**Background**

Owners of small gardens want the lawn kept short without spending weekends on it. We need a compact robotic lawn mower for lawns of up to 500 m² inside a buried boundary wire. It works alone, returns to its charging station and lives outdoors from spring to autumn. One adult sets it up, carries it and cleans it. Planned volume is 20,000 a year.

**Goals**

- Cut 160 mm wide, with the height set by the user from 20 to 50 mm in steps of 6 mm or finer.
- Run for 2 hours on a charge and recharge within 3.5 hours. It may work up to 15 hours a day.
- Climb slopes of 15 degrees.
- Notice obstacles, lifting and tipping, and keep away from the wire and from rain.
- Stop at once when a person hits a large, obvious stop control.

**Constraints**

- Size: at most 550 mm long, 360 mm wide and 240 mm high. Mass: at most 6.5 kg with battery.
- Supply: a 20 V class lithium-ion battery, 18 V nominal. The station gives 21.4 V at 0.9 A; its contacts will be made to suit the mower.
- Water: IPX5, since owners will hose it down. Outer surfaces stand in full sun.
- Safety: IEC 60335-2-107. The blades stand still within 2 s of a stop or a lift, and fingers are kept from them.
- Abuse: the carrying point holds 160 N, three times the weight. The height control takes 4 N m against its ends. The stop control takes a slap of 200 N.
- Blades and battery can be changed with ordinary hand tools.
- Cost: at most €140 ex works, for a shop price near €400.

# The design

## What the lawn asks for

At 5.5 kg the mower weighs 54 N. On 15 degrees the slope pulls back with 54 × sin 15° = 14 N. I allow 0.15 of the weight for rolling in grass, another 8 N. On wheels of 90 mm radius that is 22 N × 0.09 m = 2.0 N m, or 1.0 N m a wheel.

Two hours at an average of 18 W need 36 Wh: five 18650 cells of 2.0 Ah in series. My budget is 10 W for cutting, 6 W for driving and 2 W for electronics.

At 39 rpm the wheels give 22 m/min. Times 0.16 m, that sweeps 210 m² an hour. Three runs with two charges of 3.5 hours between them take 13 of the 15 hours and sweep about 1,270 m², 2.5 times the lawn.

## Layout choices

| Question | Chosen | Rejected | Why |
|---|---|---|---|
| Running gear | Two driven rear wheels, one caster | Four wheels with steering | Two driven wheels steer by their speeds and turn on the spot; three points always touch the ground |
| Cutter | Three swinging blades of 2.5 g | Rigid steel bar, 160 × 30 × 2 | At 3,200 rpm the bar stores 9 J, each blade about 0.6 J |
| Height setting | Hand knob and cam | Motorised lift | The cost aim: a lift adds a motor, a driver and a sensor |
| Cutter guide | Two upright rods | Swinging arm of 100 mm | Over 40 mm of travel the arm tilts the disc by more than 20° |
| Battery place | Ahead of the cutter | Over the drive axle | Keeps the nose down, see below |

## Keeping the nose down on a slope

I estimate the centre of mass 80 mm ahead of the axle and about 20 mm above it. Lifting the nose on 15 degrees then takes about 3.9 N m with the wheels held, 3.4 when pulling away; both drives together are rated at 3.0. Moving the 0.37 kg battery back by 224 mm to the axle would cost 3.6 N × 0.224 m × cos 15° = 0.8 N m and leave 3.1 of the 3.9, hardly more than the rating. So the pack stands on edge in a shaft ahead of the cutter.

## Wheel drives

Each wheel has a 36 mm brushless planetary gearmotor, 120:1, rated at 1.5 N m with a 4.5 N m peak, against the 1.0 needed. The two lie end to end across the chassis.

The wheel's middle overhangs the outer 688 bearing by 25.5 mm. If one wheel takes 160 N, the 8 mm shaft sees 160 × 25.5 / 50 mm³ = 81 N/mm². With 45 in shear from the peak torque that makes √(81² + 3 × 45²) = 112, easy for stainless steel 420, which yields at about 345 even when annealed.

The shaft's flat cannot drive a plastic wheel directly. At 4.5 N m it presses with about 80 N/mm² on average. A sintered hexagon, 19 across flats and 12 long, spreads that to about 3 N/mm² on the polypropylene.

## A cutter that rises and floats

The cutter motor sits in a cup that slides on two 6 mm rods and rests on a helical ramp by its own weight. The knob turns the ramp through 216 degrees for 30 mm of lift: seven marks, 5 mm apart. Raising 9 N by 30 mm over 3.77 rad takes 0.07 N m before friction. A sprung ball holds 0.12 N m before friction.

Because the cup only rests on the ramp, a hump can push it up: 10 mm at the highest setting, 40 mm at the lowest. The bushes span 66 mm. An upward push at the guard's front, 69.5 mm ahead of the rods, jams them only above a friction of 66 / (2 × 69.5) = 0.47; acetal on steel has about 0.2. At the right front corner the push acts 142 mm to the side of the left rod, which alone takes sideways loads, and jams at 66 / (2 × 142) = 0.23. That is too close, so the bushes need a longer span. The right rod stands in slots with 0.5 mm each way, so a nylon cup can swell without binding.

The guard reaches 4 mm below the blades. In front it is a comb with gaps of up to about 10 mm and ramps of 35 degrees.

## Keeping water out

One sealed tub and lid hold the motors' rear ends and two boards. The main seals are a silicone ring under 16 lid screws, a gasket and a lip seal at each wheel drive, a rubber bellows round the cutter cup, an O-ring at the knob's neck and a foam gasket at the battery door. A membrane vent evens out the pressure. The display board has its own closed console under an unbroken keypad film.

## One cover that feels bumps

Shell, handle and top panel are screwed together and stand on four rubber mounts. The skirt ends about 5 mm ahead of the wheel lugs, so travel stops at 3.5 mm each way, where a window in the shell meets the lid's dome. Magnets and Hall sensors report bumps and lifting.

Carried by its handle, the mower hangs nose up. The cover slides until it meets the dome, which then takes most of the 160 N; the rubber does not carry it alone.

The stop button's magnet passes two Hall latches. Either one cuts and brakes all three motors without the processor.

## Materials and processes at 20,000 a year

| Pieces | Material | Process and what it asks |
|---|---|---|
| Shell, handle cover, top panel, button, knob | ASA | Injection moulded; drafted walls; the shell needs slides at nose and tail |
| Tub, lid, battery door, display tray | ABS | Injection moulded; out of the sun, so the cheaper resin serves |
| Motor cup, blade disc, caster fork and holder | PA6-GF30 | Injection moulded; cored holes |
| Motor housings | PA6-GF30 | Moulded, then bearing seat and gearbox pilot bored in line |
| Blade guard | PP-GF30 | Injection moulded |
| Wheels and tyres | PP, TPE | Tyre moulded over the wheel; keys on the rim |
| Height cam, guide bushes | Acetal | Injection moulded; they slide dry |
| Cutter hub, drive hexagons | Sintered stainless steel | Pressed; walls straight along the pressing axis |
| Blades | Stainless steel 420 | Stamped, hardened, ground |
| Seals and mounts | Silicone, EPDM, foam | Press moulded or die cut |

Motors, battery, bearings, rods, the leads' connectors and all screws but the blades' are bought.

## Leads

Each motor has an 8-core lead to the main board, which lies flat between the wheels. The cutter's lead has a slack loop for its 40 mm of travel. One lead leaves the lid through a sealed plug to the display board; its loop lets the cover be lifted before unplugging.

## Assembly and service

1. Fit mounts, charging contacts, drives, caster and boards to the tub.
2. With the tub upright, drop in detent, cam, cutter cup and rods; plug in the leads; screw down the lid, whose lead-ins gather the rods.
3. Turn it over for bellows, guard, hub and disc.
4. Build the cover, plug it in and set it on its mounts. Fit knob, wheels and battery.

For new blades, a screwdriver through disc and guard locks the disc, and a 2.5 mm key undoes each blade screw. The battery comes out downward behind six screws; holes in the guard reach the rear three.

## Check against the brief

- **Size:** met, 496 × 322 × 212 mm within 550 × 360 × 240.
- **Mass:** met, 5.5 kg of 6.5.
- **Cut:** met; the blade corners run at √(79.5² + 9²) = 80 mm radius.
- **Height:** met, 20 to 50 mm in 5 mm steps; 6 are allowed.
- **Run time:** to be tested; 36 Wh / 18 W = 2 h rests on my power budget, without reserve; a higher draw or ageing calls for cells above 2.0 Ah.
- **Recharge:** to be tested; 2.0 Ah / 0.9 A = 2.2 h plus the taper.
- **500 m²:** the swept area suffices; even coverage is to be tested.
- **Slope:** torque met, 1.0 N m against 1.5 a wheel; grip on wet grass to be tested.
- **Obstacle, lift, wire and rain sensing, return to the station:** to be tested.
- **Tip sensing:** to be tested. The lift sensors and idling wheels can only hint at a tip, so the main board carries an accelerometer. Along the board it reads sin 15° = 0.26 g on the steepest slope and 0.50 g at 30 degrees. The mower topples backward first, at arctan(80 / 110) = 36 degrees, so 30 degrees held for 0.3 s stops the blades; with 0.6 s of braking they stand after 0.9 s.
- **IPX5:** to be tested.
- **Blade stop and finger access:** to be tested; I estimate 0.6 s with shorted windings. The stop control is a red button on top, 72 × 64.5 mm.
- **IEC 60335-2-107:** not shown; its clauses have to be worked through and type-tested.
- **Handle, knob and button loads:** to be tested. At 4 N m the cam's drive sees about 29 N/mm² in shear; acetal yields at about 65 / √3 = 38, so the sharp tooth roots need a radius.
- **Supply:** met, 5 × 3.6 V = 18 V nominal; the station's 21.4 V exceeds the full pack's 21.0.
- **Hand tools:** met; a cross-head screwdriver and a 2.5 mm key change blades and battery.
- **Sun:** to be tested; shell, handle cover and top panel are ASA; wheels, knob cap, keypad film and badge need UV-stabilised grades.
- **Cost:** not costed; parts, moulds and assembly must be priced against the €140. The hand-set height, the single caster and ABS inside serve it.

Weak spots, which I accept except where I name a change:

- The blades stop 81 mm short of each side, so edges need trimming.
- At peak torque the drives could lift the nose on a slope; current limits and the caster's lift sensor guard against that. Pulling away uphill, 54 N × cos 15° × 80 / (90 + 20) × 0.09 m = 3.4 N m is enough to lift it, so the controller holds each drive to its rated 1.5, 3.0 for both, to be tried on 15 degrees; that still covers the 1.0 of the climb but leaves less push for ruts.
- There is no parking brake, so the mower may creep on a slope. The controller keeps the wheel motors' windings shorted whenever it stands switched on; if a test on 15 degrees, switched off as well, shows that it still creeps, the drives need a brake.
- Changing the battery takes six screws.

Open points; all hold up the release:

- the guide bushes' span, the radius at the cam's tooth roots, the costing and the safety standard, as above
- the trial of the drives' torque limit on 15 degrees
- the creep test, and the brake that it may call for, which the model that follows doesn't have: it must hold 14 N × 0.09 m / 2 = 0.6 N m a wheel, and share the 44 mm between the motors with their leads

design.py (build123d, millimetres) builds the pieces and their assembly, and ends with product, the parts list, where each made piece names the folder of its shop programs. Its other words: bodies: what moves as one, the first standing still; joins: how the copies of a body hold; joints: a tree, each at 0 in the pose drawn; holds_by: the pair that keeps a setting, or hand, or load; lifted: off the floor for this move; stops: copies that meet at the end of a range; followers: pushed along until they touch; rolls: how it runs on the floor; springs: their two ends; cables: drawn only; order: each copy with the way it comes from, and how far; show: about six seconds of the product at work; along: threaded on before the wire is fixed; yearly: how many are made in a year; spec: the ratings, loads, sizes and flows of such a product; turn: leaves its place by turning; drives: what moves each axis; tools: tool points with their payload. Part 1 of 3:

FILE: design.py
"""Robotic lawn mower, 20 V, 160 mm cut. The nose points to -y, the drive axle lies at y = 0."""

import functools
import math

from build123d import *


# ---------------------------------------------------------------- sizes of the outside
# An outline is a list of corners (x, y, radius). Symmetric ones give their left half only.
WALL, COVER_WALL, SEAM, TAIL_SEAM = 3.2, 2.8, 0.25, 0.9
SKIRT_Z, CREASE_Z, SEAT_Z, TAIL_Z = 53, 118, 166, 58
SKIRT_DRAFT, NOSE_SLOPE, TAIL_DRAFT, CREASE_R = 3, 51, 3.5, 12
SKIRT = [(159.5, -40, 0), (159.5, -222, 107), (109, -309, 169), (0, -344, 142)]
LIP = [(159.5, -40, 0), (159.5, -218, 109), (118, -311, 164), (0, -346, 142)]
LIP_TOP, BUMPER_TOP, BUMPER_HALF = 61, 66, 90
SKIRT_END = [(112, -94.5, 0), (153, -94.5, 7), (166, -112, 0), (190, -112, 0), (190, 0, 0), (112, 0, 0)]
SCOOP = [(-80, 130, 118.5), (-150, 128.5, 122.5), (-216, 123.5, 124.5), (-260, 117.5, 122), (-305, 110, 118.5)]  # y, then x and z of its root
DISH = [(0, -300, 125), (88, -254, 6), (62, -342, 10)]
DISH_RUN = [(142, 30), (142, 11), (143.2, 5.5), (146.5, 1.5), (152, -1.5), (180, -9)]  # z, inset
SEAT = [(-380, 173.8), (-200, SEAT_Z), (85, SEAT_Z), (181, 112)]  # y, z of the face that the handle cover stands on
TAIL = [(0, 182, 250), (143, 117.5, 190), (185, 80, 0), (185, -37, 0), (124, -112, 0)]
ARCH_X, ARCH_END, TAIL_HALF = 141.5, 96, 159.8
ARCH_KNEE, ARCH_FRONT = (120, -68.5, 203), (1.25, -1, 0.78)  # a point and the normal of the arch's front slope
ARCH_ROOF = [  # sections at x, each through points (y, z)
    (0, [(-115, 214), (-50, 214), (15, 214), (70, 204), (110, 179), (135, 149), (147, 134), (160, 119)]),
    (70, [(-115, 214), (-50, 214), (15, 213), (62, 203), (100, 179), (124, 152), (137, 136), (152, 116)]),
    (120, [(-115, 204), (-50, 204), (10, 203.5), (50, 197.5), (84, 178), (108, 155), (123, 137), (138, 114)]),
    (168, [(-115, 183), (-50, 183), (5, 182), (40, 175), (66, 160), (85, 141), (97, 125), (112, 101)]),
]
WHEEL_ARCH = [(-100, 40, 0), (-98.5, 122, 10), (-79, 152, 10), (-50, 191, 6), (48, 192.5, 90), (91, 160, 30), (94, 40, 0)]  # y, z
TAIL_NOTCH = [(84, 50, 0), (72, 63.5, 3)]  # x, z
TAIL_MIDDLE, TAIL_POCKET, TAIL_FADE_Z = [(87, 45, 0), (55, 127, 0)], [(94, 67, 2), (140, 67, 2), (145, 127, 0), (67, 127, 0)], 124
TAIL_LEDGE, TAIL_CORNER = ((66, -0.3), (72, 3.8)), (154.2, 65, 7.3)  # z, inset of the bevel under each pocket; x, z, radius of the lower corners
PORT, PORT_RUN, PORT_SEAM = [(33, 89, 5), (44, 109, 8), (35, 126, 5)], ((143, 2.6), (147, 2.5), (160, -2.7)), (-1.4, -2.1)  # x, z; then y, inset
LABEL_HALF, LABEL_Z, LABEL_DEPTH = 70.5, (68, 91, 93, 111), 0.7

COVER = [(0, 156, 200), (62, 139, 6), (120.3, 86, 75), (120.3, -166, 924), (105, -290, 70), (0, -359, 137)]
HANDLE = [(126, 20, 0), (120.3, -166, 924), (105, -290, 70), (0, -359, 137)]
HANDLE_CREASE_Z, HANDLE_SLOPE, HANDLE_RISE = 186.3, 26, 0.9
DECK = [
    (0, [(-345, 196.5), (-260, 200), (-150, 199.3), (-47, 196.3), (31, 189.7), (88, 177), (122, 158), (147, 134.5), (165, 112)]),
    (128, [(-345, 192), (-260, 194), (-150, 192.7), (-47, 189.7), (26, 183), (72, 171), (95, 152), (110, 128), (120, 106)]),
]
WING = [
    (45, [(-125, 167), (-60, 166), (0, 160), (44, 164), (70, 166), (90, 164), (108, 160), (124, 149), (145, 126)]),
    (126, [(-125, 209.5), (-60, 209.5), (0, 210), (44, 204), (68, 197.5), (88, 189), (106, 176), (122, 163), (145, 138)]),
]
RIDGE_LIFT = (0.4, 0.4, 0.4, 1.5, 4.5, 4, 1, 0.5)  # the cover's ridge above the arch, at each point of a section
PANEL_SIDE = [(48.5, 76, 5), (77, 63, 8), (93, -25, 700), (94, -186, 665)]
TONGUE, STOP_NOTCH = [(36.6, 31.5, 5)], [(36.6, -34.2, 7.5), (36.6, 31.5, 10)]
PANEL_HEEL, HEEL_LIFT = [(44, 55, 0), (52.5, 92, 0), (84, 92, 0), (79.5, 55, 0)], (0, 0, 0, -3, -3.5, 0.3, 1, 1, 1)  # the cover dips behind the panel's rear corners
HAND_GAP = [(72, -293, 53), (0, -306, 194)]
GAP_BEVEL_Z, GRIP_Z = 192, 184
PANEL_NOSE = [(112, -120, 0), (87, -230, 46), (0, -276, 125)]
PANEL_NOSE_RUN = [(140, -16), (185, -10), (200.3, 0), (208, 5)]  # z, inset
ISLAND = [(54, 24, 10), (69, -70, 400), (59, -208, 14), (0, -243, 75)]
ISLAND_RISE = (3, 3, 2.8, 1.6, 0.5, 0.3, 0.3, 0.3, 0.3)
ISLAND_RUN = [(180, -16), (196, -1), (208, 11)]  # z, inset
RECESS = [(52.5, -46.5, 15), (52.5, -120, 500), (47, -203, 22), (0, -226, 60)]
RECESS_Z, RECESS_SLOPE = 192.5, 30
GUTTER, GUTTER_Z = [(39, -188, 2), (37, -201, 10), (0, -219.5, 50)], 190
LEDGE, LEDGE_Z = [(62, -115, 0), (39, -137, 2), (39, -146, 2), (43, -150, 2), (40.5, -185, 2), (62, -197, 0)], 196.5  # beside the knob
KEYPAD_Y, KEYPAD = -81.7, (81, 57, 8)
KEY_Y, KEY_PITCH, KEY = -96, 19, 13
WINDOW_Y, WINDOW = -72.5, (70, 22.5, 5)
RAIN_AT, RAIN_PITCH, RAIN_SIZE, RAIN_Z, RAIN_H = (-52, -72), 8.5, (14, 26, 6.8), 194, 5.5
BADGE = [(43, 11.5, 3), (37.5, -11.5, 4)]
BADGE_PLANE = Plane((0, 76.5, 178.7), x_dir=(1, 0, 0), z_dir=(0, 0.29, 1))
STOP = [(36, 31, 0), (36, -33.5, 8.5)]
STOP_TOP, STOP_CREASE_R = [(-45, 209.6), (8, 206.6), (36, 190.5)], 20  # y, z
STOP_BAND = [(-26, 184, 0), (-26, 202.5, 2), (-2, 201.5, 2), (3, 196, 0), (3, 184, 0)]  # y, z of the upright band on each side
KNOB_Y, KNOB_D, KNOB_Z, KNOB_TOP, KNOB_ANGLE = -168.5, 70, RECESS_Z + 0.8, 211.5, 198
LOBE_R, LOBE_W, LOBE_TOP, KNOB_HUB = 33.5, 16, (19.5, 9.6, 4.7, 20), (8, 17.3)  # the hub's radius at the top and at its wall
LOBE_DIMPLE, KNOB_CAP_Z = (17.5, 7.8, 3.8, 20), KNOB_TOP - 0.8
HEIGHT_STEP, HEIGHT_MARKS = 36, 7  # degrees between the marks for 20 to 50 mm

AXLE_Z, WHEEL_FACE, WHEEL_W = 90, 161, 35
TYRE_R, RIM_R, LUGS, OUTER_ROW = 80, 76, 24, 18.5
CAP_D, SPOKE_W, POCKET_R, POCKET_DEPTH, SPOKE_SLOT = 37, 19, (21.5, 71.5), 18, (23, 66, 13)
CASTER_D, CASTER_W, CASTER_WHEEL_Y = 56, 50, -278

DRAFT = 0.6  # the least, on cores and pins
PILOT, CLEAR, BOSS = 2.8, 3.9, 7.4  # for 3.5 thread-forming screws
PILOT_S, CLEAR_S, BOSS_S = 2.3, 3.2, 6.2  # for 2.9 thread-forming screws
BOARD_T, FILM_T, WINDOW_T, BADGE_T = 1.6, 0.2, 1, 1
GASKET_T, GASKET_GAP, FOAM_T, FOAM_GAP = 1.5, 1.2, 3, 2  # solid rubber under stiff flanges, closed-cell EPDM under thin covers
BUMP, BUMP_SIDE, BUMP_YAW, PIVOT_D = 3.5, 2.4, 0.68, 12  # the cover's travel


def sides(*points):
    return [(s * x, y) for x, y in points for s in (1, -1)]


TUB = [(76, 114, 20), (76, -215, 100), (44, -301, 25)]
TUB_WALL, FLOOR_Z, DECK_Z, RIM_Z, RIM_T, RIM_OUT = 3, 52, 98, 122, 5, 5.5
DECK_TOP = DECK_Z + TUB_WALL
GROOVE, GROOVE_DEPTH, SEAL, SEAL_H = (0.7, -3.1), 2.5, (0, -2.4), 3.1
RIM_EARS = [(52, 114, 90), (76, 90, 0), (76, 44, 0), (76, -44, 0), (76, -122, 0), (76, -195, 0), (60, -258, -20.4), (17, -301, -90)]  # x, y on the tub's outline, and the way out
EAR, EAR_T, EAR_REACH, EAR_BOSS = [(3.5, -11, 0), (12.5, -5, 4), (12.5, 5, 4), (3.5, 11, 0)], 3, 7.5, (8.6, 12)
RIM_SCREWS = sides(*((x + EAR_REACH * math.cos(math.radians(a)), y + EAR_REACH * math.sin(math.radians(a))) for x, y, a in RIM_EARS))
LID_WALL, LID_FLANGE, LID_Z = 3, 3, 136
HUMP, HUMP_Z = [(34, -42, 12), (34, -82, 12), (69, -112, 12), (69, -200, 30), (57, -243, 8)], 160  # over the cutter's carrier and the battery
DOME, DOME_Z = (95, 77, 9, 0, -162.5), 174
MOUNTS, MOUNT_HOLE, MOUNT_TOP = sides((100, -160), (100, 67)), 22, 145
COVER_SCREWS, PANEL_SCREWS = sides((103, -192), (106, -125), (106, -30), (103, 40)), sides((78, -190), (81, -76), (62, 48))
HANDLE_RIBS = (8, 24, 38, 48, 56)
# The battery stands on edge ahead of the cutter, where its weight keeps the caster down on a slope
BATTERY, BATTERY_Y, BATTERY_PLAY, BATTERY_PAD, PAD_T = (98, 24, 72), -224, 0.7, (80, 16, 4), 6
BAY, BAY_Z, BAY_WALL, BAY_TOP = (131, 27, 8, 0, BATTERY_Y), 83, 2.5, 128  # its mouth leaves 16 at each end of the pack, for a finger and for the plug
BATTERY_SOCKET, BATTERY_JACK_Z = (-59, BATTERY_Y), 106
DOOR, DOOR_T, DOOR_SCREWS = (142, 54, 18, 0, BATTERY_Y), 3.2, [(x, BATTERY_Y + s * 22) for x in (-48, 0, 48) for s in (1, -1)]
PAD_X, PAD_BORE, PAD_SCREWS = 86, 41, sides((26, 15), (26, -15))
HOUSING_T, GEARBOX_X, GEARMOTOR_D, GEARMOTOR_L, GEARBOX_PCD = 3.5, 112, 36, 90, 28
NOSE_D, NOSE_L, BEARING_SEAT, LEAD_IN = 20.6, 10, 15.98, 0.4  # for a 688 bearing and an 8 x 16 shaft seal
GEARBOX_PILOT, GEARBOX_PEG = 14, 3
SHAFT_D, SHAFT_FLAT, DRIVER_X, DRIVER_AF, DRIVER_L, WHEEL_WEB = 8, 3, 128, 19, 12, 3
WHEEL_X, WHEEL_WALL = WHEEL_FACE - WHEEL_W, 3
NUT_X = DRIVER_X + DRIVER_L + WHEEL_WEB

CUTTER_Y, BLADE_Z, BLADE, BLADE_R, BLADE_HOLE = -113, 20, (35, 18, 0.6), 53.5, 6
DISC_R, DISC_Z, DISC_T, HUB_Z, HUB_T, HUB_TOP, HUB_PCD, LOCK_R = 66, 21, 2.5, 28.5, 6, 39, 21, 48
HUB_D, SPINDLE_D, SPINDLE_FLAT, BLADE_SOCKET = (30, 14), 6, 2.5, (2.5, 1.8)
CUP_D, CUP_Z, CUP_TOP, MOTOR_Z, MOTOR_D, MOTOR_L, MOTOR_PCD = 52, 41, 116, 44, 42, 58, 30
MOTOR_RING, MOTOR_GROOVE = (36, 1.5), (35.8, 39.8, 1.15)  # an O-ring round the motor's screws and pilot
GUARD_R, GUARD_T, GUARD_Z, GUARD_FOOT, COLLAR_Z, COLLAR_D = 85, 2.5, 31, BLADE_Z - 4, 91, 58.6
VISOR_R, RUNNER_T, RUNNER_RAMP = 111, 2.2, 35
RUNNERS, DRIVER_HOLE = (6, 18, 30, 42, 54, 64, 74), 8  # x of the comb's teeth on each side: the battery door's screws lie over its gaps
VISOR_Y = BATTERY_Y + BATTERY[1] / 2 + 1.5 - CUTTER_Y  # its straight front edge lets the pack pass
RODS, ROD_D, ROD_L, ROD_Z, ROD_SEAT = sides((58, -141)), 6, 114, 76.5, (3.5, 4.5)  # the depth of the seats in tub and lid
ROD_SLOT = 0.5  # the right rod's freedom along x, each way
GUIDE_Z, SLEEVE_D, WELL_D = (80.5, 146.5), 11.6, 13.6  # 66 over the bushes: a push at the guard's front would jam them only at a friction of 0.5
GUIDE_SEAT, GUIDE_BUSH = (8, 5.3), (6.3, 8.1, 5, 11, 1)  # bore, outside, length, flange and its thickness; pressed in, the bore is 6.2
LIFT, FLOAT = 30, 10
KNOB_TURN = HEIGHT_STEP * (HEIGHT_MARKS - 1)
CAM_Z, CAM_R, RAMP_R, NOSE_Z, NOSE_R, LUG_ANGLE, LUG_W = 102, 27, (23, 26), 111.2, 2, 18, 9
NECK_D, NECK_Z, NECK_TOP, DRIVE_D, DRIVE_Z, SPIGOT_TOP = 15.4, 166, 187.5, 9, (188, 201), 126
DRIVE_TEETH, DRIVE_TOOTH_W = (6, 7, 7, 7, 7, 7), 2.4  # their reach; the short one clocks the knob
DETENT_R, DETENT_HOLE, BALL_D, DETENT_SEAT = 16, 3, 5, 86.1
BALL_Z = CAM_Z - math.sqrt(BALL_D**2 - DETENT_HOLE**2) / 2
DETENT_SPRING = dict(wire=0.8, outer=4.8, active_coils=8, free_length=13.5, fitted_length=12)

CASTER_Y, STEM_D, STEM_TOP, CROWN_Z, FORK_TOP, FORK_T, FORK_IN, CASTER_DROP = -290, 7.8, 112.7, 61, 75, 3.5, 26.3, 4
CASTER_TRAIL, BUSH_Z, BUSH_L, AXLE_D = CASTER_WHEEL_Y - CASTER_Y, (76, 105), 7, 5
BUSH_SEAT = 9.95  # it closes the bushes to 8.0, which leaves the stem 0.2 to drop by its own weight
HOLDER_T, HOLDER_SCREWS, TOWER_D, TOWER_BORE, TOWER_TOP = 3.5, sides((36, 0)), 20, 15.9, 118.5
CLIP_Z, FORK_OUT = BUSH_Z[1] + 1 + CASTER_DROP, FORK_IN + FORK_T

STOP_Y, STOP_Z, STOP_TAB_Y, STOP_ANGLE, STOP_SLOT_X = 25, 184, -22, 5, 37.8
STOP_SPRING_Y, STOP_MAGNET, BUMP_MAGNET = -6, (-28.5, 183.9), (-256, 137.5)  # y, z of the stop magnet's middle, and of the bump magnet's foot
STOP_SPRING = dict(wire=0.8, outer=9, active_coils=10, free_length=40, fitted_length=30)
CONSOLE, CONSOLE_Z, TRAY_Z, TRAY_SCREWS = (124, 81.5, 6, 0, -76.25), 178, 168, sides((54, -122.5), (54, -30))
TRAY_RIM, TRAY_WELL_Z, TRAY_HOLE = CONSOLE_Z - FOAM_GAP, 165, 20  # the console lead's plug passes the hole
KEYS = [(k - 1.5) * KEY_PITCH for k in range(4)]

MAIN_BOARD, MAIN_AT, MAIN_HOLES = (136, 80, 12), (0, 65, 68), sides((18, -35), (62, 0), (48, 34))
NOSE_BOARD, NOSE_AT, NOSE_HOLES = (84, 46, 10), (0, -267, 120), sides((28, -11))
KEY_BOARD, KEY_AT, KEY_HOLES = (114, 74, 3), (0, -76, 179.4), [*sides((44, -20), (52, 30)), (0, -33.1)]
KEY_MAT, KEY_MAT_H = (4 * KEY_PITCH + 2, 19, 3), RECESS_Z - COVER_WALL - KEY_AT[2] - BOARD_T - 0.6
SWITCH_H, STUD_GAP, KEY_RELIEF, KEY_RELIEF_DEPTH = 5, 0.2, (3 * KEY_PITCH + KEY, 17, 2.5), 0.8
MOTOR_SOCKETS, POWER_SOCKETS, SIGNAL_SOCKETS = [(32, -33), (-32, -33), (0, -33)], [(-61, -16), (-61, 16)], [(62, -15), (62, 15)]
NOSE_SOCKET, KEY_SOCKET = (0, -4), (44, 12)
CONSOLE_LEAD = KEY_AT[0] + KEY_SOCKET[0], KEY_AT[1] + KEY_SOCKET[1]
POWER_PIN, POWER_PITCH = 1.7, 3.96  # JST VH
MOTOR_PLUG, POWER_PLUG, SIGNAL_PLUG = (15.6, 7.4, 9.9, 17.5), (8.5, 11.8, 10.9, 16.5), (4.5, 17.9, 6, 8)  # size, height, height with plug
LID_SOCKET, VENT = (48, -10), (33, 94)  # the vent lies over the buzzer
CUTTER_CLIP, WALL_CLIPS, WALL_LEAD_X = (-24, -42), (-95, -180), 69.9
SOCKET_Y, SOCKET_MOUTH, SOCKET_TONGUE = 122, 140, (96, 103)
CONTACT_X, CONTACT_W, CONTACT_T, CONTACT_SCREW = 18, 22, 0.4, (13, 110)
SOCKET_FLOOR, POST_D, POST_L, POST_THREAD, TERMINAL_T = SOCKET_Y + 2.5, 5, 15, 6.5, 0.8  # a brass post leads each contact through the tub's wall


# ---------------------------------------------------------------- outlines and skins
def tan(degrees):
    return math.tan(math.radians(degrees))


def polar(r, degrees):
    return r * math.cos(math.radians(degrees)), r * math.sin(math.radians(degrees))


def both(half):
    """The whole outline from its left half."""
    return [*half, *((-x, y, r) for x, y, r in reversed(half) if x)]


def oblong(w, h, r, x=0, y=0):
    return [(x + a * w / 2, y + b * h / 2, r) for a, b in ((1, -1), (1, 1), (-1, 1), (-1, -1))]


def trios(items):
    return zip([items[-1], *items[:-1]], items, [*items[1:], items[0]])


def outline(corners, inset=0.0, z=0.0, plane=Plane.XY):
    """A wire of lines and arcs, set in by inset."""
    corners = [b for a, b, c in trios(corners) if abs((b[0] - a[0]) * (c[1] - b[1]) - (b[1] - a[1]) * (c[0] - b[0])) > 1e-6]
    turn = math.copysign(1, sum(b[0] * c[1] - c[0] * b[1] for _, b, c in trios(corners)))
    bends = []
    for a, b, c in trios(corners):
        at = Vector(b[0], b[1], z)
        u, v = (Vector(a[0], a[1], z) - at).normalized(), (Vector(c[0], c[1], z) - at).normalized()
        half, middle, convex = math.acos(u.dot(v)) / 2, (u + v).normalized(), -turn * math.copysign(1, u.cross(v).Z)
        at += middle * (convex * inset / math.sin(half))
        r = b[2] and max(b[2] - convex * inset, 0.4)
        bends.append([at + u * (r / math.tan(half)), at + middle * (r / math.sin(half) - r), at + v * (r / math.tan(half))])
    edges = []
    for _, bend, following in trios([[plane.from_local_coords(p) for p in bend] for bend in bends]):
        if (bend[0] - bend[2]).length > 1e-6:
            edges.append(Edge.make_three_point_arc(*bend))
        edges.append(Edge.make_line(bend[2], following[0]))
    return Wire(edges)


def stack(corners, *levels, plane=Plane.XY):
    """An outline carried through levels (z, inset)."""
    return Solid.make_loft([outline(corners, inset, z, plane) for z, inset in levels], ruled=True)


def drafted(corners, z0, z1, draft=1.0, inset=0.0, plane=Plane.XY):
    """An outline that narrows from z0 to z1 by the draft."""
    return stack(corners, (z0, inset), (z1, inset + abs(z1 - z0) * tan(draft)), plane=plane)


def shifted(line, t):
    """A polyline moved by t to its left."""
    ways = [Vector(b[0] - a[0], b[1] - a[1]).normalized() for a, b in zip(line, line[1:])]
    lefts = [Vector(-w.Y, w.X) for w in ways]
    moves = [(m + n) * (t / (1 + m.dot(n))) for m, n in zip([lefts[0], *lefts], [*lefts, lefts[-1]])]
    return [(p[0] + m.X, p[1] + m.Y) for p, m in zip(line, moves)]


def below(line, t=0.0, r=0.0, floor=20, half=200):
    """All that lies t or more under a side profile (y, z), whose bends have the radius r."""
    line = shifted(line, -t)
    return stack([(*line[0], 0), *((y, z, r) for y, z in line[1:-1]), (*line[-1], 0), (line[-1][0], floor, 0), (line[0][0], floor, 0)], (-half, 0), (half, 0), plane=Plane.YZ)


def hill(sections, t=0.0, lift=None):
    """All that lies t or more under a smooth roof through sections (x, [(y, z), ...]); one that starts at x = 0 is symmetric."""
    if sections[0][0] == 0:
        sections = [*((-x, line) for x, line in reversed(sections[1:])), *sections]
    grid = [[Vector(x, y, z + (lift[k] if lift else 0)) for k, (y, z) in enumerate(line)] for x, line in sections]
    middle, last, wires = grid[len(grid) // 2], len(grid) - 1, []
    steps = [sum((b - a).length for a, b in zip(middle[:k], middle[1:])) for k in range(len(middle))]
    for i, row in enumerate(grid):
        curve, points = Edge.make_spline(row, parameters=steps), []
        for k, p in enumerate(row):
            normal = (grid[min(i + 1, last)][k] - grid[max(i - 1, 0)][k]).cross(curve.tangent_at(p)).normalized()
            points.append(p - Vector(0, normal.Y, normal.Z) * (t / (1 - normal.X**2)))
        foot = [points[-1], Vector(row[0].X, points[-1].Y, 10), Vector(row[0].X, points[0].Y, 10), points[0]]
        wires.append(Wire([Edge.make_spline(points, parameters=steps), *(Edge.make_line(a, b) for a, b in zip(foot, foot[1:]))]))
    return Solid.make_loft(wires)


def pair(shape):
    """A shape on the left, and its twin on the right."""
    return [shape, shape.mirror(Plane.YZ)]


def rod(d, z0, z1, x=0.0, y=0.0, draft=0.0):
    """A round of diameter d at z0 that narrows toward z1 by the draft."""
    plane, h = Plane((x, y, z0), x_dir=(1, 0, 0), z_dir=(0, 0, z1 - z0)), abs(z1 - z0)
    return Solid.make_cone(d / 2, d / 2 - h * tan(draft), h, plane) if draft else Solid.make_cylinder(d / 2, h, plane)


def slab(x0, x1, y0, y1, z0, z1):
    return Solid.make_box(x1 - x0, y1 - y0, z1 - z0, Plane((x0, y0, z0)))


def turned(profile, x=0.0, y=0.0):
    """A profile (r, z) revolved about the upright through x, y."""
    return Solid.revolve(Face(Wire.make_polygon([(x + r, y, z) for r, z in profile])), 360, Axis((x, y, 0), (0, 0, 1)))


def around(shape, count, start=0.0):
    return [shape.rotate(Axis.Z, start + k * 360 / count) for k in range(count)]


ACROSS = Plane((0, 0, 0), x_dir=(-1, 0, 0), z_dir=(0, 1, 0))  # outlines (x, z), carried along y


def arch_front(t):
    """All that lies ahead of the left arch's front slope."""
    normal = Vector(ARCH_FRONT).normalized()
    plane = Plane(Vector(ARCH_KNEE) - normal * t, x_dir=normal.cross(Vector(0, 0, 1)), z_dir=normal)
    return Solid.make_box(260, 200, 90, plane.shift_origin(plane.from_local_coords((-130, -100, 0))))


def scoop(t):
    """The hollow in the shell's left flank: a leaning wall over a sloping shelf."""
    wires = [outline([(-x, z, 6), (-x - 60, z - 61, 0), (-x - 60, z + 70, 0), (-x + 70 * tan(6), z + 70, 0)], -t, y, ACROSS) for y, x, z in SCOOP]
    return Solid.make_loft(wires)


def above_seat(t):
    return slab(-190, 190, -348, 160, 100, 230) - below(SEAT, t)


def tail_skin(t):
    """The floor of the tail's sunk panels, which fade out upward."""
    return drafted(both(TAIL), 25, 140, 1, t + (TAIL_FADE_Z - TAIL_Z) * tan(TAIL_DRAFT) - (TAIL_FADE_Z - 25) * tan(1))


@functools.cache
def shell_body(t):
    """The shell as a solid, t under its skin."""
    foot = SKIRT_Z if t == 0 else 30
    lean = lambda z: (z - SKIRT_Z) * tan(SKIRT_DRAFT)
    top = lean(CREASE_Z) + (178 - CREASE_Z) / tan(NOSE_SLOPE)
    flank = shifted([(LIP_TOP, lean(LIP_TOP)), (CREASE_Z, lean(CREASE_Z)), (178, top)], t)
    levels = [(LIP, foot, t - (57 - foot) * tan(1.5)), (LIP, 57 - t / 2, t), (SKIRT, LIP_TOP - t / 2, lean(LIP_TOP) + t), *((SKIRT, *level) for level in flank[1:])]
    with BuildPart() as front:
        add(Solid.make_loft([outline(both(half), inset, z) for half, z, inset in levels], ruled=True))
        fillet([e for e in front.edges() if abs(e.center().Z - flank[1][0]) < 0.01 and e.center().Y < -100], CREASE_R - t)
        if t == 0:
            bumper = stack(both(LIP), (SKIRT_Z, -1), (60, -0.7), (BUMPER_TOP, 5))
            add(bumper & stack(both([(BUMPER_HALF + 6, -350, 0), (BUMPER_HALF + 6, -290, 0)]), (50, -3), (70, 10)))
        add(pair(scoop(t)), mode=Mode.SUBTRACT)
        add(pair(drafted(SKIRT_END, 25, 190, -1, -t + 28 * tan(1))), mode=Mode.SUBTRACT)
        add(stack(both(DISH), *shifted(DISH_RUN, -t)[1:]), mode=Mode.SUBTRACT)
    foot = TAIL_Z if t == 0 else 32
    with BuildPart() as rear:
        add(drafted(both(TAIL), foot, 225, TAIL_DRAFT, t + (foot - TAIL_Z) * tan(TAIL_DRAFT)))
        middle = TAIL_MIDDLE if t == 0 else [(81, 25, 0), (83, 127, 0)]  # inside, its sides run along the pull
        pocket = stack(TAIL_POCKET, (100, -t), (165, -t), plane=ACROSS)
        panels = [stack(both(middle), (120, -t), (165, -t), plane=ACROSS), *pair(pocket if t else pocket - stack(both(TAIL), *TAIL_LEDGE))]
        add([panel - tail_skin(t) for panel in panels], mode=Mode.SUBTRACT)
        add(hill(ARCH_ROOF, t), mode=Mode.INTERSECT)
        add(pair(arch_front(t)), mode=Mode.SUBTRACT)
        well = [(ARCH_X - t, -120, 0), (ARCH_X - t, ARCH_END - 2.2 * t, 4), (TAIL_HALF - t, ARCH_END - 2.2 * t, 0), (TAIL_HALF - t, 130, 0), (200, 130, 0), (200, -120, 0)]
        add(pair(stack(well, (25, 165 * tan(0.6)), (225, -35 * tan(0.6)))), mode=Mode.SUBTRACT)
    with BuildPart() as body:
        add([front.part, rear.part])
        rebate = drafted(both([(x, y + TAIL_SEAM * (y > 100), r) for x, y, r in COVER]), 110, 228, -0.6, (SEAT_Z - 110) * tan(0.6) - SEAM - t) & above_seat(t)
        add(rebate, mode=Mode.SUBTRACT)
    return body.part.solid()


def wheel_openings():
    opening = stack(WHEEL_ARCH, (124.5, 0), (147, 0), plane=Plane.YZ) & drafted(oblong(291.2, 400, 0), 30, 200, 0.6)
    x, z, r = TAIL_CORNER
    corner = ACROSS * (slab(x + 1, 170, 50, z - 1, 90, 115) - rod(2 * r, 90, 115, x, z))
    return [*pair(opening), *pair(corner), stack(both(TAIL_NOTCH), (125, 0), (175, 0), plane=ACROSS)]


@functools.cache
def cover_body(t):
    """The handle cover as a solid, t under its skin; inside, it runs on below the seat."""
    with BuildPart() as wing:
        add(hill(WING, t))
        add(hill(ARCH_ROOF, t, RIDGE_LIFT), mode=Mode.INTERSECT)
        add(arch_front(t), mode=Mode.SUBTRACT)
        add(slab(50, 125, -118, 140, 100, 230), mode=Mode.INTERSECT)
    drop = t / math.cos(math.radians(HANDLE_SLOPE))
    bevel = stack(both(HANDLE), (90, -4), (HANDLE_CREASE_Z - 4 * tan(HANDLE_SLOPE) - drop, -4), (HANDLE_CREASE_Z + 40 * tan(HANDLE_SLOPE) - drop, 40))
    with BuildPart() as body:
        add(hill(DECK, t))
        add(slab(-140, 140, -360, -60, 150, 230) - bevel.rotate(Axis((0, -200, HANDLE_CREASE_Z), (1, 0, 0)), -HANDLE_RISE), mode=Mode.SUBTRACT)
        if t == 0:
            add(pair(drafted(PANEL_HEEL, 165, 195, -20, 4) - hill(DECK, 0, HEEL_LIFT)), mode=Mode.SUBTRACT)
        add(pair(wing.part))
        add(drafted(both(COVER), 112, 226, 0.6, t - (SEAT_Z - 112) * tan(0.6)), mode=Mode.INTERSECT)
        add(drafted(both(TONGUE + PANEL_SIDE + HAND_GAP), 105, 215, -0.6, (SEAT_Z - 105) * tan(0.6) - SEAM - t), mode=Mode.SUBTRACT)
        gap = both([(83, -205, 0), (85.5, -245, 0), *HAND_GAP])
        add(stack(gap, (GAP_BEVEL_Z - 3 - t * 0.4, 3 - t), (GAP_BEVEL_Z + 11 - t * 0.4, -11 - t)), mode=Mode.SUBTRACT)
        add(drafted(both(BADGE), -t, 6, -18, -0.1 - 0.7 * t, BADGE_PLANE), mode=Mode.SUBTRACT)
        if t == 0:
            add(below(SEAT), mode=Mode.SUBTRACT)
    return body.part.solid()


@functools.cache
def panel_body(t):
    """The top panel as a solid, t under its skin."""
    foot = SEAT_Z if t == 0 else 150
    with BuildPart() as body:
        add(hill(DECK, t))
        add(stack(both(ISLAND), *shifted(ISLAND_RUN, t)) & hill(DECK, t, ISLAND_RISE))
        add(drafted(both(STOP_NOTCH + PANEL_SIDE + HAND_GAP), foot, 215, 0.6, t + (foot - SEAT_Z) * tan(0.6)), mode=Mode.INTERSECT)
        nose = stack(both(PANEL_NOSE), *shifted(PANEL_NOSE_RUN, t))
        add(slab(-110, 110, -320, -170, 145, 206) - nose, mode=Mode.SUBTRACT)
        ledges = pair(drafted(LEDGE, RECESS_Z - 1 - t, LEDGE_Z - t, RECESS_SLOPE, t * 0.6 - tan(RECESS_SLOPE)))
        add(drafted(both(RECESS), RECESS_Z - t, 212, -RECESS_SLOPE, 4.5 - t * 0.6).cut(*ledges), mode=Mode.SUBTRACT)
        add(drafted(both(GUTTER), GUTTER_Z - t, RECESS_Z + 0.3 - t, -20, 1.2 - t) - rod(KNOB_D + 3 - 2 * t, 180, 200, 0, KNOB_Y, 5), mode=Mode.SUBTRACT)
        add(drafted(oblong(*RAIN_SIZE, *RAIN_AT), RAIN_Z - t, 205, -2, -0.2 - t), mode=Mode.SUBTRACT)
        if t == 0:
            add(below(SEAT), mode=Mode.SUBTRACT)
    return body.part.solid()


def holes(points, d, z0, z1, draft=0.0):
    return [rod(d, z0, z1, x, y, draft) for x, y in points]


def pilots(points, z0, z1, d=PILOT):
    """Cored holes from their mouths at z0."""
    return holes(points, d + 0.1, z0, z1, DRAFT)


def tubes(points, z0, z1, d=BOSS, bore=PILOT):
    """Screw bosses from their mouths at z0."""
    return [boss - hole for boss, hole in zip(holes(points, d, z0, z1, -DRAFT), pilots(points, z0, z1, bore))]


def waisted(d, z0, z1, x=0.0, y=0.0, draft=DRAFT):
    """A bore of diameter d in its middle, where two pins meet."""
    return rod(d, (z0 + z1) / 2, z0, x, y, -draft) + rod(d, (z0 + z1) / 2, z1, x, y, -draft)


def circle(pcd, count, start=0.0):
    return [polar(pcd / 2, start + k * 360 / count) for k in range(count)]


def on(at, points):
    return [(at[0] + x, at[1] + y) for x, y in points]


def band(corners, inner, outer, z0, z1, draft=0.0):
    return drafted(corners, z0, z1, draft, outer) - drafted(corners, z0, z1, -draft, inner)


def flatted(d, flat, z0, z1):
    """A round with one flat, toward +x."""
    return rod(d, z0, z1) - slab(flat, d, -d, d, z0 - 1, z1 + 1)


def spline(z0, z1, play=0.0):
    """The knob's drive."""
    teeth = [drafted(oblong(r, DRIVE_TOOTH_W, 0, r / 2), z0, z1, DRAFT, -play).rotate(Axis.Z, k * 360 / len(DRIVE_TEETH)) for k, r in enumerate(DRIVE_TEETH)]
    return rod(DRIVE_D + 2 * play, z0, z1, draft=DRAFT).fuse(*teeth)


def rib(x0, x1, y0, y1, z0, z1):
    """A rib that thins from its root at z0."""
    return drafted(oblong(x1 - x0, y1 - y0, 0, (x0 + x1) / 2, (y0 + y1) / 2), z0, z1, 0.5)


def gusset(x0, x1, y, t, z0, z1):
    """A rib that runs from x0 to x1 at its root z0, and comes to a point at x0, z1."""
    return Solid.make_loft([outline(oblong(x1 - x0, t, 0, (x0 + x1) / 2, y), 0, z0), outline(oblong(1.5, t - 2 * abs(z1 - z0) * tan(DRAFT), 0, x0 + 0.75, y), 0, z1)], ruled=True)


def chamfered(d, z0, z1, lead, x=0.0, y=0.0):
    """A bore with a lead-in at its mouth z0."""
    return turned([(0, z0), (d / 2 + lead, z0), (d / 2, z0 + math.copysign(lead, z1 - z0)), (d / 2, z1), (0, z1)], x, y)


# ---------------------------------------------------------------- the floating cover
def port():
    """The charging port's bevelled mouth."""
    return stack(both(PORT), *PORT_RUN, plane=ACROSS)


def make_shell():
    with BuildPart() as shell:
        add(shell_body(0))
        under = SEAT_Z - WALL
        posts = [*tubes(MOUNTS, MOUNT_TOP - 3, under + 1, 6.8), *(Pos(x, y) * r for x, y in MOUNTS for r in around(rib(2.5, 7.5, -0.9, 0.9, under + 1, MOUNT_TOP), 4))]
        y, z = BUMP_MAGNET
        posts.append(rod(13.4, z, 167.5, 0, y, -0.5) - rod(10.1, z, z + 5, 0, y) - rod(8.8, z, 167.5, 0, y, 0.5))
        posts += tubes([(0, 0)], LID_Z + 3, under + 1, PIVOT_D, PIVOT_D - 3.8)  # the cover yaws about this pin, which slides between two rails of the lid
        add(shell_body(WALL).cut(*posts), mode=Mode.SUBTRACT)
        add([*wheel_openings(), port()], mode=Mode.SUBTRACT)
        add((ACROSS * band(both(PORT), *PORT_SEAM, 140, 160) & slab(-60, 60, 140, 160, TAIL_Z, PORT[2][1])) - tail_skin(0.5), mode=Mode.SUBTRACT)  # the seam round its frame
        # the moulded frames of the warning fields, without their symbols
        low, mid, up, high = LABEL_Z
        pitch = (2 * LABEL_HALF + 2) / 8
        fields = [oblong(2 * LABEL_HALF, mid - low, 1.5, 0, (low + mid) / 2), *(oblong(pitch - 2, high - up, 1.5, (k - 3.5) * pitch, (up + high) / 2) for k in range(8))]
        skin = drafted(both(SKIRT), LIP_TOP, CREASE_Z, SKIRT_DRAFT, (LIP_TOP - SKIRT_Z) * tan(SKIRT_DRAFT) + LABEL_DEPTH)
        add([ACROSS * band(field, 1.1, 0, -345, -310) - skin for field in fields], mode=Mode.SUBTRACT)
        # the window round the lid's dome ends the bump travel; its round corners keep the skirt off the lugs in a slanting bump
        w, h, r, x, y = DOME
        lean = 2 * (under - LID_Z) * tan(1.5)
        add(drafted(oblong(w - lean + 2 * BUMP_SIDE, h - lean + 2 * BUMP, r - lean / 2 + BUMP_SIDE, x, y), 160, 170, 0), mode=Mode.SUBTRACT)
        add([*holes(COVER_SCREWS + PANEL_SCREWS, CLEAR, under - 1, SEAT_Z + 1), rod(TRAY_HOLE + 11, under - 1, SEAT_Z + 1, *CONSOLE_LEAD)], mode=Mode.SUBTRACT)
        add(holes(RODS, WELL_D + 14, under - 1, SEAT_Z + 1), mode=Mode.SUBTRACT)  # round the lid's towers
        # posts under the stop button's side walls, at its pins and tabs, and the cup of its spring
        pressed = STOP_Z - (STOP_Y - STOP_TAB_Y + 2) * tan(STOP_ANGLE)
        for y, top in ((STOP_Y, STOP_Z - 2.1), (STOP_TAB_Y, pressed)):
            add(pair(rib(STOP[0][0] - 4, STOP_SLOT_X + 1.4, y - 1.9, y + 1.9, SEAT_Z - 1, top)))
        add(rod(13.6, SEAT_Z - 1, SEAT_Z + 10, 0, STOP_SPRING_Y, 0.5) - rod(9.6, SEAT_Z, SEAT_Z + 10, 0, STOP_SPRING_Y, -1))
    return shell.part


def grip_relief():
    """The handle's inner wall ends above the fingers."""
    return drafted(both([(90, -256, 0), (76, -297, 53), (0, -310, 194)]), 150, GRIP_Z, 1, -1.2)


def make_handle_cover():
    with BuildPart() as cover:
        add(cover_body(0))
        ribs = [Pos(0, -222) * rib(-0.7, 0.7, -135, -70, 200, 175).rotate(Axis.Z, s * a) for a in HANDLE_RIBS for s in (1, -1)]
        add(cover_body(COVER_WALL).cut(*tubes(COVER_SCREWS, SEAT_Z, 205), *ribs), mode=Mode.SUBTRACT)
        add(grip_relief(), mode=Mode.SUBTRACT)
    return cover.part


def panel_slots():
    """Slots for the stop button's pins and tabs, and room for the display tray, all open downward."""
    slots = [drafted(oblong(6, 4.4, 0, STOP_SLOT_X, y), STOP_Z + h, 160, -DRAFT) for y, h in ((STOP_Y, 2.1), (STOP_TAB_Y, 2.5))]
    return [*(s for slot in slots for s in pair(slot)), drafted(oblong(88, 14, 0, 0, -34.5), 160, CONSOLE_Z, 1)]


def make_top_panel():
    with BuildPart() as panel:
        add(panel_body(0))
        inner = [*tubes(PANEL_SCREWS, SEAT_Z, 200), *tubes(TRAY_SCREWS, TRAY_RIM, 200, BOSS_S, PILOT_S), *tubes(on(KEY_AT, KEY_HOLES), KEY_AT[2] + BOARD_T, 200, BOSS_S, PILOT_S)]
        walls = [band(oblong(*CONSOLE), 2, 0, CONSOLE_Z, 201, -0.5), band(oblong(*KEY_MAT, 0, KEY_Y), -0.15, -2.1, KEY_AT[2] + BOARD_T + 2, RECESS_Z - 1, -0.5)]  # round the console and round the key mat
        add(panel_body(COVER_WALL).cut(*inner, *walls), mode=Mode.SUBTRACT)
        add(panel_slots(), mode=Mode.SUBTRACT)
        floor = RECESS_Z - COVER_WALL - 0.5
        add([rod(30, floor, 194, 0, KNOB_Y), *(drafted(oblong(KEY, KEY, 2.5, x, KEY_Y), floor, 194, 0) for x in KEYS)], mode=Mode.SUBTRACT)
        add(drafted(oblong(*KEY_RELIEF, 0, KEY_Y), RECESS_Z - KEY_RELIEF_DEPTH, 194, 0), mode=Mode.SUBTRACT)  # the film lies free over the row of keys, so that a finger bends it
        add(drafted(oblong(*WINDOW, 0, WINDOW_Y), floor, 194, 0, 2), mode=Mode.SUBTRACT)
        add(drafted(oblong(*WINDOW, 0, WINDOW_Y), RECESS_Z - WINDOW_T, 194, 0, -0.15), mode=Mode.SUBTRACT)
        add(holes(on(RAIN_AT, [(0, -RAIN_PITCH / 2), (0, RAIN_PITCH / 2)]), 3.1, RAIN_Z - 3, RAIN_Z + 1), mode=Mode.SUBTRACT)
        with BuildSketch(Plane((0, KNOB_Y, RECESS_Z))):  # the marks for 20 to 50 mm
            with PolarLocations(KNOB_D / 2 + 4.5, HEIGHT_MARKS, KNOB_ANGLE - KNOB_TURN, HEIGHT_STEP * HEIGHT_MARKS):
                Rectangle(4.5, 1.4)
        extrude(amount=-0.4, mode=Mode.SUBTRACT)
    return panel.part


def button_body(t):
    return drafted(both(STOP), STOP_Z - 2 * t, 215, 4, t - 2 * t * tan(4)) & below(STOP_TOP, t, STOP_CREASE_R - t)


def make_stop_button():
    with BuildPart() as button:
        add(button_body(0))
        crown = [e for e in button.edges() if e.bounding_box().min.Z > STOP_Z + 1]
        chamfer([e for e in crown if abs(e.center().X) > 1 or abs(e.center().Y - STOP_TOP[1][0]) > 10], 1.8)
        add(pair(stack(STOP_BAND, (STOP[0][0] - 2, 0), (STOP[0][0] + 0.2, 0), plane=Plane.YZ) & drafted(both(STOP), STOP_Z, 215, DRAFT, -0.15)))
        y, z = STOP_MAGNET
        foot, holder = z - 5.4, oblong(13.6, 8.4, 1, 0, y)  # the magnet stands on edge, with a pole toward the display board
        inner = [drafted(holder, foot, 212, -DRAFT) - drafted(oblong(7, 5, 0, 0, y), foot, 212, DRAFT)]
        coil_top = SEAT_Z + STOP_SPRING["fitted_length"]
        inner += [*tubes([(0, STOP_SPRING_Y)], coil_top - 5, 212, 6.4, 3), *(Pos(0, STOP_SPRING_Y) * r for r in around(rib(2, 5.5, -0.8, 0.8, 212, coil_top), 4))]
        add(button_body(2.2).cut(*inner), mode=Mode.SUBTRACT)
        add(drafted(holder, foot, STOP_Z + 1, -DRAFT))
        seat = stack([(5.2, foot, 0), (5.05, z + 5.05, 5), (-5.05, z + 5.05, 5), (-5.2, foot, 0)], (y - 4, 0), (y + 4, 0), plane=ACROSS)
        add(seat & drafted(oblong(12, 5.3, 0, 0, y), foot, z + 6, DRAFT), mode=Mode.SUBTRACT)
        (y0, z0), (y1, z1) = STOP_TOP[:2]
        top = Plane((0, y1, z1), x_dir=(1, 0, 0), z_dir=(0, z0 - z1, y1 - y0))
        add(drafted(oblong(60, 29, 4, 0, -18.5), -0.6, 1, -30, 0, top), mode=Mode.SUBTRACT)  # the field of the lettering
        inside, outside = STOP[0][0] - 2, STOP_SLOT_X + 1.6
        add(pair(Solid.make_cylinder(2, outside - inside, Plane((inside, STOP_Y, STOP_Z), z_dir=(1, 0, 0)))))
        add(pair(slab(inside, outside, STOP_TAB_Y - 2, STOP_TAB_Y + 2, STOP_Z, STOP_Z + 2.5)))
    return button.part


def knob_body(t):
    """Three bevelled lobes on a round hub with a conical top, over a skirt."""
    z, top, (crown, hub) = KNOB_Z, KNOB_TOP - 1.3 * t, KNOB_HUB
    lobe = [(14.5, -LOBE_W / 2 - 0.7, 4), (LOBE_R, 0.3 - LOBE_W / 2, 7.2), (LOBE_R, LOBE_W / 2 - 0.3, 7.2), (14.5, LOBE_W / 2 + 0.7, 4), (*polar(hub + 1.4, 60), 13)]
    lobes = [(*tuple(Vector(x, y).rotate(Axis.Z, a))[:2], r) for a in (0, 120, 240) for x, y, r in lobe]
    walls = stack(lobes, (z + 0.4 - 2 * t, t), (KNOB_TOP + 1, t + 0.6))
    roof = turned([(0, z - 6), (40, z - 6), (40, top - 9), (crown + 14, top - 9), (crown, top), (0, top)]).fuse(*around(stack(oblong(*LOBE_TOP), (top - 10, t * 0.3 - 8.5), (top, t * 0.3)), 3))
    rim = KNOB_D / 2 - 2.2 * t
    return (walls & roof) + turned([(0, z - 2.5 * t), (rim + 0.1 + t * 0.1, z - 2.5 * t), (rim, z + 1.2 - t / 3), (23 - t / 4, z + 5.2 - t), (0, z + 5.2 - t)])

def make_height_knob():
    """The lobe along +x carries the pointer."""
    well = Pos(0, 0, KNOB_CAP_Z) * turned([(0, 0), (5.5, 0), (5.5, -1.2), (5.25, -1.8), (5.25, -2.4), (5.5, -2.65), (5.5, -4.5), (0, -4.5)]) - slab(4.6, 6, -6, 6, KNOB_Z, KNOB_TOP)
    with BuildPart() as knob:
        add(knob_body(0))
        add(knob_body(2), mode=Mode.SUBTRACT)
        add(rod(17, DRIVE_Z[0], KNOB_TOP - 1, draft=-0.5))
        add(spline(NECK_TOP, DRIVE_Z[1], 0.1).rotate(Axis.Z, -KNOB_ANGLE), mode=Mode.SUBTRACT)
        add([rod(CLEAR, DRIVE_Z[1], KNOB_TOP), well, rod(9.2, KNOB_CAP_Z - 4.5, DRIVE_Z[1] + 2.5, draft=3), chamfered(13.2, KNOB_TOP, KNOB_CAP_Z - 1.2, 0.8)], mode=Mode.SUBTRACT)
        add(around(drafted(oblong(*LOBE_DIMPLE), KNOB_TOP, KNOB_TOP - 1, 45), 3), mode=Mode.SUBTRACT)
        add(drafted([(26.5, 0, 0), (22.5, 2.2, 0), (22.5, -2.2, 0)], KNOB_TOP - 1, KNOB_TOP - 0.5, 10))
    return knob.part


def make_knob_cap():
    """A soft plug; the ring round its skirt snaps behind a bead in the knob."""
    with BuildPart() as cap:
        add(turned([(0, 0), (6.4, 0), (6.4, -1.2), (5.2, -1.2), (5.2, -2.6), (5.55, -2.7), (5.55, -3.3), (5, -4.2), (3.6, -4.2), (3.5, -1.2), (0, -1.2)]))
        add(slab(4.6, 6, -6, 6, -5, -1.2), mode=Mode.SUBTRACT)  # a flat keeps it from turning
    return cap.part


def flat(corners, thickness, *cuts):
    with BuildPart() as sheet:
        extrude(Face(outline(corners), [outline(cut) for cut in cuts]), thickness, dir=(0, 0, 1))
    return sheet.part


def make_keypad_film():
    """One unbroken, smoked sheet over keys and window, which seals the console; the digits shine through it."""
    return flat(oblong(*KEYPAD), FILM_T)


def make_display_window():
    return flat(oblong(*WINDOW), WINDOW_T)


def make_badge():
    return flat(both(BADGE), BADGE_T)


def make_key_mat():
    """It stands on the display board, and its lip just meets the panel. Each key fills the room from its switch to the film, with a stud below and a pip above."""
    height, film = KEY_MAT_H, RECESS_Z - KEY_AT[2] - BOARD_T
    with BuildPart() as mat:
        add(drafted(oblong(*KEY_MAT), 0, height, 1))
        add(drafted(oblong(*KEY_MAT), 0, height - 1, 1, 1.5), mode=Mode.SUBTRACT)
        add([drafted(oblong(KEY - 0.3, KEY - 0.3, 2.4, x), height - 0.5, film - 0.4, 1) for x in KEYS])
        add([rod(6, film - 1, film - 0.05, x, 0, 30) for x in KEYS])
        add([band(oblong(*KEY_MAT), 1.6, 0.2, height - 0.5, height + 0.7, 3), *(rod(4, height - 0.5, SWITCH_H + STUD_GAP, x, 0, 2) for x in KEYS)])
    return mat.part


def make_rain_holder():
    pins = [(0, -RAIN_PITCH / 2), (0, RAIN_PITCH / 2)]
    with BuildPart() as holder:
        add(stack(oblong(*RAIN_SIZE), (0, 0), (RAIN_H - 1.8, 0.1), (RAIN_H, 1.9)))
        add(stack(oblong(*RAIN_SIZE), (0, 1.6), (RAIN_H - 2, 1.9)), mode=Mode.SUBTRACT)
        add([rod(6, 0, RAIN_H - 1, x, y, -1) for x, y in pins])
        add(holes(pins, 2.95, 0, RAIN_H), mode=Mode.SUBTRACT)
    return holder.part


RAIN_PIN = [(0, -13), (1.2, -13), (1.5, -12.5), (1.5, 0), (2.4, 0), (2.4, 0.5), (0.5, 2.2), (0, 2.2)]


def make_rain_pin():
    with BuildPart() as pin:
        add(turned(RAIN_PIN))
    return pin.part


def tray_body(t):
    return drafted(oblong(*CONSOLE), TRAY_RIM, TRAY_Z + t, 2, 1.2 + t) + rod(TRAY_HOLE + 8.6 - 2 * t, TRAY_Z + 3, TRAY_WELL_Z + t, *CONSOLE_LEAD, 2)


def make_display_tray():
    """It shuts the display board in from below."""
    with BuildPart() as tray:
        add(drafted(oblong(*CONSOLE), TRAY_RIM - 2, TRAY_RIM, 0))
        add([drafted(oblong(9, 14, 4.4, x, y - math.copysign(2.5, y - CONSOLE[4])), TRAY_RIM - 2, TRAY_RIM, 0) for x, y in TRAY_SCREWS])
        add(tray_body(0))
        add(tray_body(2), mode=Mode.SUBTRACT)
        add([*holes(TRAY_SCREWS, CLEAR_S, TRAY_Z, TRAY_RIM), rod(TRAY_HOLE, TRAY_WELL_Z, TRAY_RIM, *CONSOLE_LEAD)], mode=Mode.SUBTRACT)
    return tray.part


def frame(size, outer, inner):
    """The two outlines of a gasket, so far outside an oblong."""
    w, h, r = size[:3]
    return [oblong(w + 2 * d, h + 2 * d, r + d) for d in (outer, inner)]


TRAY_GASKET, DOOR_GASKET, MOTOR_GASKET = frame(CONSOLE, 0.2, -3), frame(BAY, BAY_WALL + 1, -0.5), (PAD_BORE + 7.2, PAD_BORE)


def make_tray_gasket():
    return flat(TRAY_GASKET[0], FOAM_T, TRAY_GASKET[1])


def make_cover_mount():
    """A rubber sleeve, buttoned into the tub."""
    top, neck = MOUNT_TOP - RIM_Z, MOUNT_HOLE / 2
    with BuildPart() as mount:
        add(turned([(8.8, -7), (neck, -7), (neck + 2.4, -4.8), (neck + 2.4, -3), (neck, -3), (neck, 0), (neck + 2.5, 0), (neck + 2.5, 2), (10.6, 2.6), (9, top), (3.5, top), (3.5, top - 3.3), (7.2, top - 3.3), (8.6, 2)]))
    return mount.part


# ---------------------------------------------------------------- the sealed chassis
@functools.cache
def tub_body(t):
    with BuildPart() as body:
        add(drafted(both(TUB), RIM_Z + t, FLOOR_Z + t, 1.5, t - t * tan(1.5)))
        add(rod(2 * (GUARD_R + 3 + t), 40, DECK_Z + t, 0, CUTTER_Y, 1.5), mode=Mode.SUBTRACT)
        add(drafted(oblong(200, 280, 0, 0, -190), 40, DECK_Z + t, 1.5, -t), mode=Mode.SUBTRACT)
    return body.part.solid()


AXLE = Plane((0, 0, AXLE_Z), x_dir=(0, 1, 0), z_dir=(1, 0, 0))  # z runs out along the left axle


def side_holes():
    """The left motor's opening and pilot holes."""
    return [AXLE * s for s in (rod(PAD_BORE + 0.1, PAD_X, 70, draft=DRAFT), *pilots(PAD_SCREWS, PAD_X, 75.5))]


def tail_holes():
    return [ACROSS * hole for hole in holes(sides(CONTACT_SCREW), POST_D - 0.08, SOCKET_FLOOR - POST_L, SOCKET_Y + 1)]


def at_ears(*shapes):
    """Shapes drawn along +x from the tub's outline, at each of the rim's screws."""
    return [twin for x, y, a in RIM_EARS for shape in shapes for twin in pair(Pos(x, y) * shape.rotate(Axis.Z, a))]


def battery_shaft(t):
    """What guides the pack above the deck; it is narrowest at its top."""
    return drafted(oblong(*BATTERY[:2], 3, 0, BATTERY_Y), BAY_TOP, DECK_Z - 1 + t, -DRAFT, -BATTERY_PLAY - t)


def battery_mouth():
    return drafted(oblong(*BAY), DECK_Z, BAY_Z - 1, -0.5)


def rod_seats(z0, z1, lead):
    """From their mouths at z0. The left rod locates the carrier; the right one stands in a slot, so that the cup can swell without binding."""
    d, (left, right) = ROD_D + 0.1, RODS
    slot = oblong(d + 2 * ROD_SLOT, d, ROD_D / 2, *right)
    return [chamfered(d, z0, z1, lead, *left), stack(slot, (z0, -lead), (z0 + math.copysign(lead, z1 - z0), 0), (z1, 0))]


def make_chassis_tub():
    detent, tower_foot, holder_screws = (0, KNOB_Y - DETENT_R), BUSH_Z[0] + HOLDER_T, on((0, CASTER_Y), HOLDER_SCREWS)
    (boss_d, boss_l), well_z = EAR_BOSS, ROD_Z + ROD_SEAT[0]
    with BuildPart() as tub:
        add(tub_body(0))
        add(drafted(both(TUB), RIM_Z, RIM_Z - RIM_T, 1, -RIM_OUT))
        # each of the lid's screws has a boss under an ear of the rim, and a web to the wall
        add(at_ears(drafted(EAR, RIM_Z, RIM_Z - EAR_T, 1), rod(boss_d, RIM_Z, RIM_Z - boss_l, EAR_REACH, 0, 1.5), rib(-1.5, EAR_REACH, -1.1, 1.1, RIM_Z - 1, RIM_Z - boss_l + 0.5)))
        for x, y in MOUNTS:  # outriggers with two gussets each
            s = math.copysign(1, x)
            add(drafted([(s * 79, y - 17.5, 0), (x + s * 16, y - 17.5, 14), (x + s * 16, y + 17.5, 14), (s * 79, y + 17.5, 0)], RIM_Z - EAR_T, RIM_Z, 0))
            brace = [(-s * 74, RIM_Z - 2, 0), (-s * 74, RIM_Z - 20, 0), (-x - s * 4, RIM_Z - 2, 0)]
            add([stack(brace, (y + k - 1.1, 0), (y + k + 1.1, 0), plane=ACROSS) & rib(-120, 120, y + k - 1, y + k + 1, RIM_Z - 2, RIM_Z - 21) for k in (-15.3, 15.3)])
        pad = [rod(PAD_BORE + 6.6, 74, PAD_X - GASKET_GAP, draft=0.5), *(rod(8, 74, PAD_X, x, y, 0.5) for x, y in PAD_SCREWS)]
        add([s for p in pad for s in pair(AXLE * p)])
        add([ACROSS * rod(2 * POST_D, 112, SOCKET_Y, x, z, 0.5) for x, z in sides(CONTACT_SCREW)])
        add(tub_body(TUB_WALL), mode=Mode.SUBTRACT)
        add(band(both(TUB), *GROOVE, RIM_Z - GROOVE_DEPTH, RIM_Z), mode=Mode.SUBTRACT)
        # under the deck: the cutter's collar, the wells of its guides with the rods' seats, and the detent's pocket
        add([rod(COLLAR_D + 0.2, DECK_Z + 1, COLLAR_Z, 0, CUTTER_Y, 0.5), rod(10, DECK_Z + 1, DETENT_SEAT - 2.5, *detent, 0.5)])
        add([*holes(RODS, WELL_D + 5, well_z - 2.3, DECK_Z + 1, -1), *holes(RODS, ROD_D + 4.6, well_z - 1, ROD_Z - 2, 1)])
        # the caster's tower, closed at the top, with the bosses of its holder
        add([rod(TOWER_D, DECK_Z + 1, z, 0, CASTER_Y, 0.5) for z in (tower_foot, TOWER_TOP)])
        add(holes(holder_screws, 8, DECK_Z + 1, tower_foot, DRAFT))
        add([Pos(0, CASTER_Y) * rib(8, reach, -1.1, 1.1, DECK_Z + 1, tower_foot + 2).rotate(Axis.Z, a) for a, reach in ((0, 33), (90, 22), (180, 33))])
        # the battery's bay: a shaft above the deck, and under it a collar that presses into the door's gasket
        add([battery_shaft(BAY_WALL), drafted(oblong(*BAY), BAY_Z, DECK_Z + 1, -0.5, -BAY_WALL), *holes(DOOR_SCREWS, BOSS, BAY_Z, DECK_Z + 1, -DRAFT)])
        add([rib(x - 1, x + 1, *sorted((y, BATTERY_Y)), DECK_Z + 1, BAY_Z + 1) for x, y in DOOR_SCREWS])
        add([battery_shaft(0), battery_mouth(), *pilots(DOOR_SCREWS, BAY_Z, DECK_Z - 1)], mode=Mode.SUBTRACT)
        add(drafted(oblong(POWER_PLUG[0] + 0.2, POWER_PLUG[1] + 0.2, 0, *BATTERY_SOCKET), DECK_Z, DECK_TOP, 0), mode=Mode.SUBTRACT)
        # on the deck: the cam's seat and the spigot that holds it upright, the knob's stops, posts and cable clips
        add([rod(20, DECK_Z + 1, CAM_Z, 0, KNOB_Y), rod(14.6, DECK_Z + 1, SPIGOT_TOP, 0, KNOB_Y, 0.5), rod(9, DECK_Z + 1, CAM_Z - 0.3, *detent)])
        add(rod(8.6, DECK_Z, SPIGOT_TOP - TUB_WALL, 0, KNOB_Y, DRAFT), mode=Mode.SUBTRACT)
        for angle, way in ((LUG_ANGLE, 1), (LUG_ANGLE - KNOB_TURN, -1)):
            add(Pos(0, KNOB_Y) * rib(CAM_R + 1, CAM_R + 5, way * (LUG_W / 2 + 5) - 5, way * (LUG_W / 2 + 5) + 5, DECK_Z + 1, CAM_Z + 4).rotate(Axis.Z, angle))
        add([*tubes(on(NOSE_AT, NOSE_HOLES), NOSE_AT[2], DECK_TOP, BOSS_S, PILOT_S), *tubes(on(MAIN_AT, MAIN_HOLES), MAIN_AT[2], FLOOR_Z + TUB_WALL, BOSS_S, PILOT_S)])
        clips = [*on(CUTTER_CLIP, sides((2.7, 0))), *sides(*((WALL_LEAD_X - 3.2, y) for y in WALL_CLIPS))]
        add([rib(x - 1, x + 1, y - 3, y + 3, DECK_Z + 1, DECK_TOP + 9) for x, y in clips])
        add([rod(CUP_D + 0.7, COLLAR_Z - 1, DECK_TOP + 1, 0, CUTTER_Y, -0.5), rod(BALL_D + 0.3, CAM_Z, DETENT_SEAT, *detent, DRAFT)], mode=Mode.SUBTRACT)
        add([rod(TOWER_BORE, tower_foot, TOWER_TOP - 2, 0, CASTER_Y, 0.5), *pilots(holder_screws, tower_foot, DECK_Z - 1)], mode=Mode.SUBTRACT)
        add([*holes(RODS, WELL_D, well_z, DECK_TOP, -1), *rod_seats(well_z, ROD_Z, LEAD_IN)], mode=Mode.SUBTRACT)
        add([*pilots(RIM_SCREWS, RIM_Z, RIM_Z - boss_l), *holes(MOUNTS, MOUNT_HOLE, RIM_Z - EAR_T, RIM_Z)], mode=Mode.SUBTRACT)
        add([*(s for hole in side_holes() for s in pair(hole)), *tail_holes()], mode=Mode.SUBTRACT)
    return tub.part


LIFT_STOP = GUIDE_Z[1] + LIFT + FLOAT
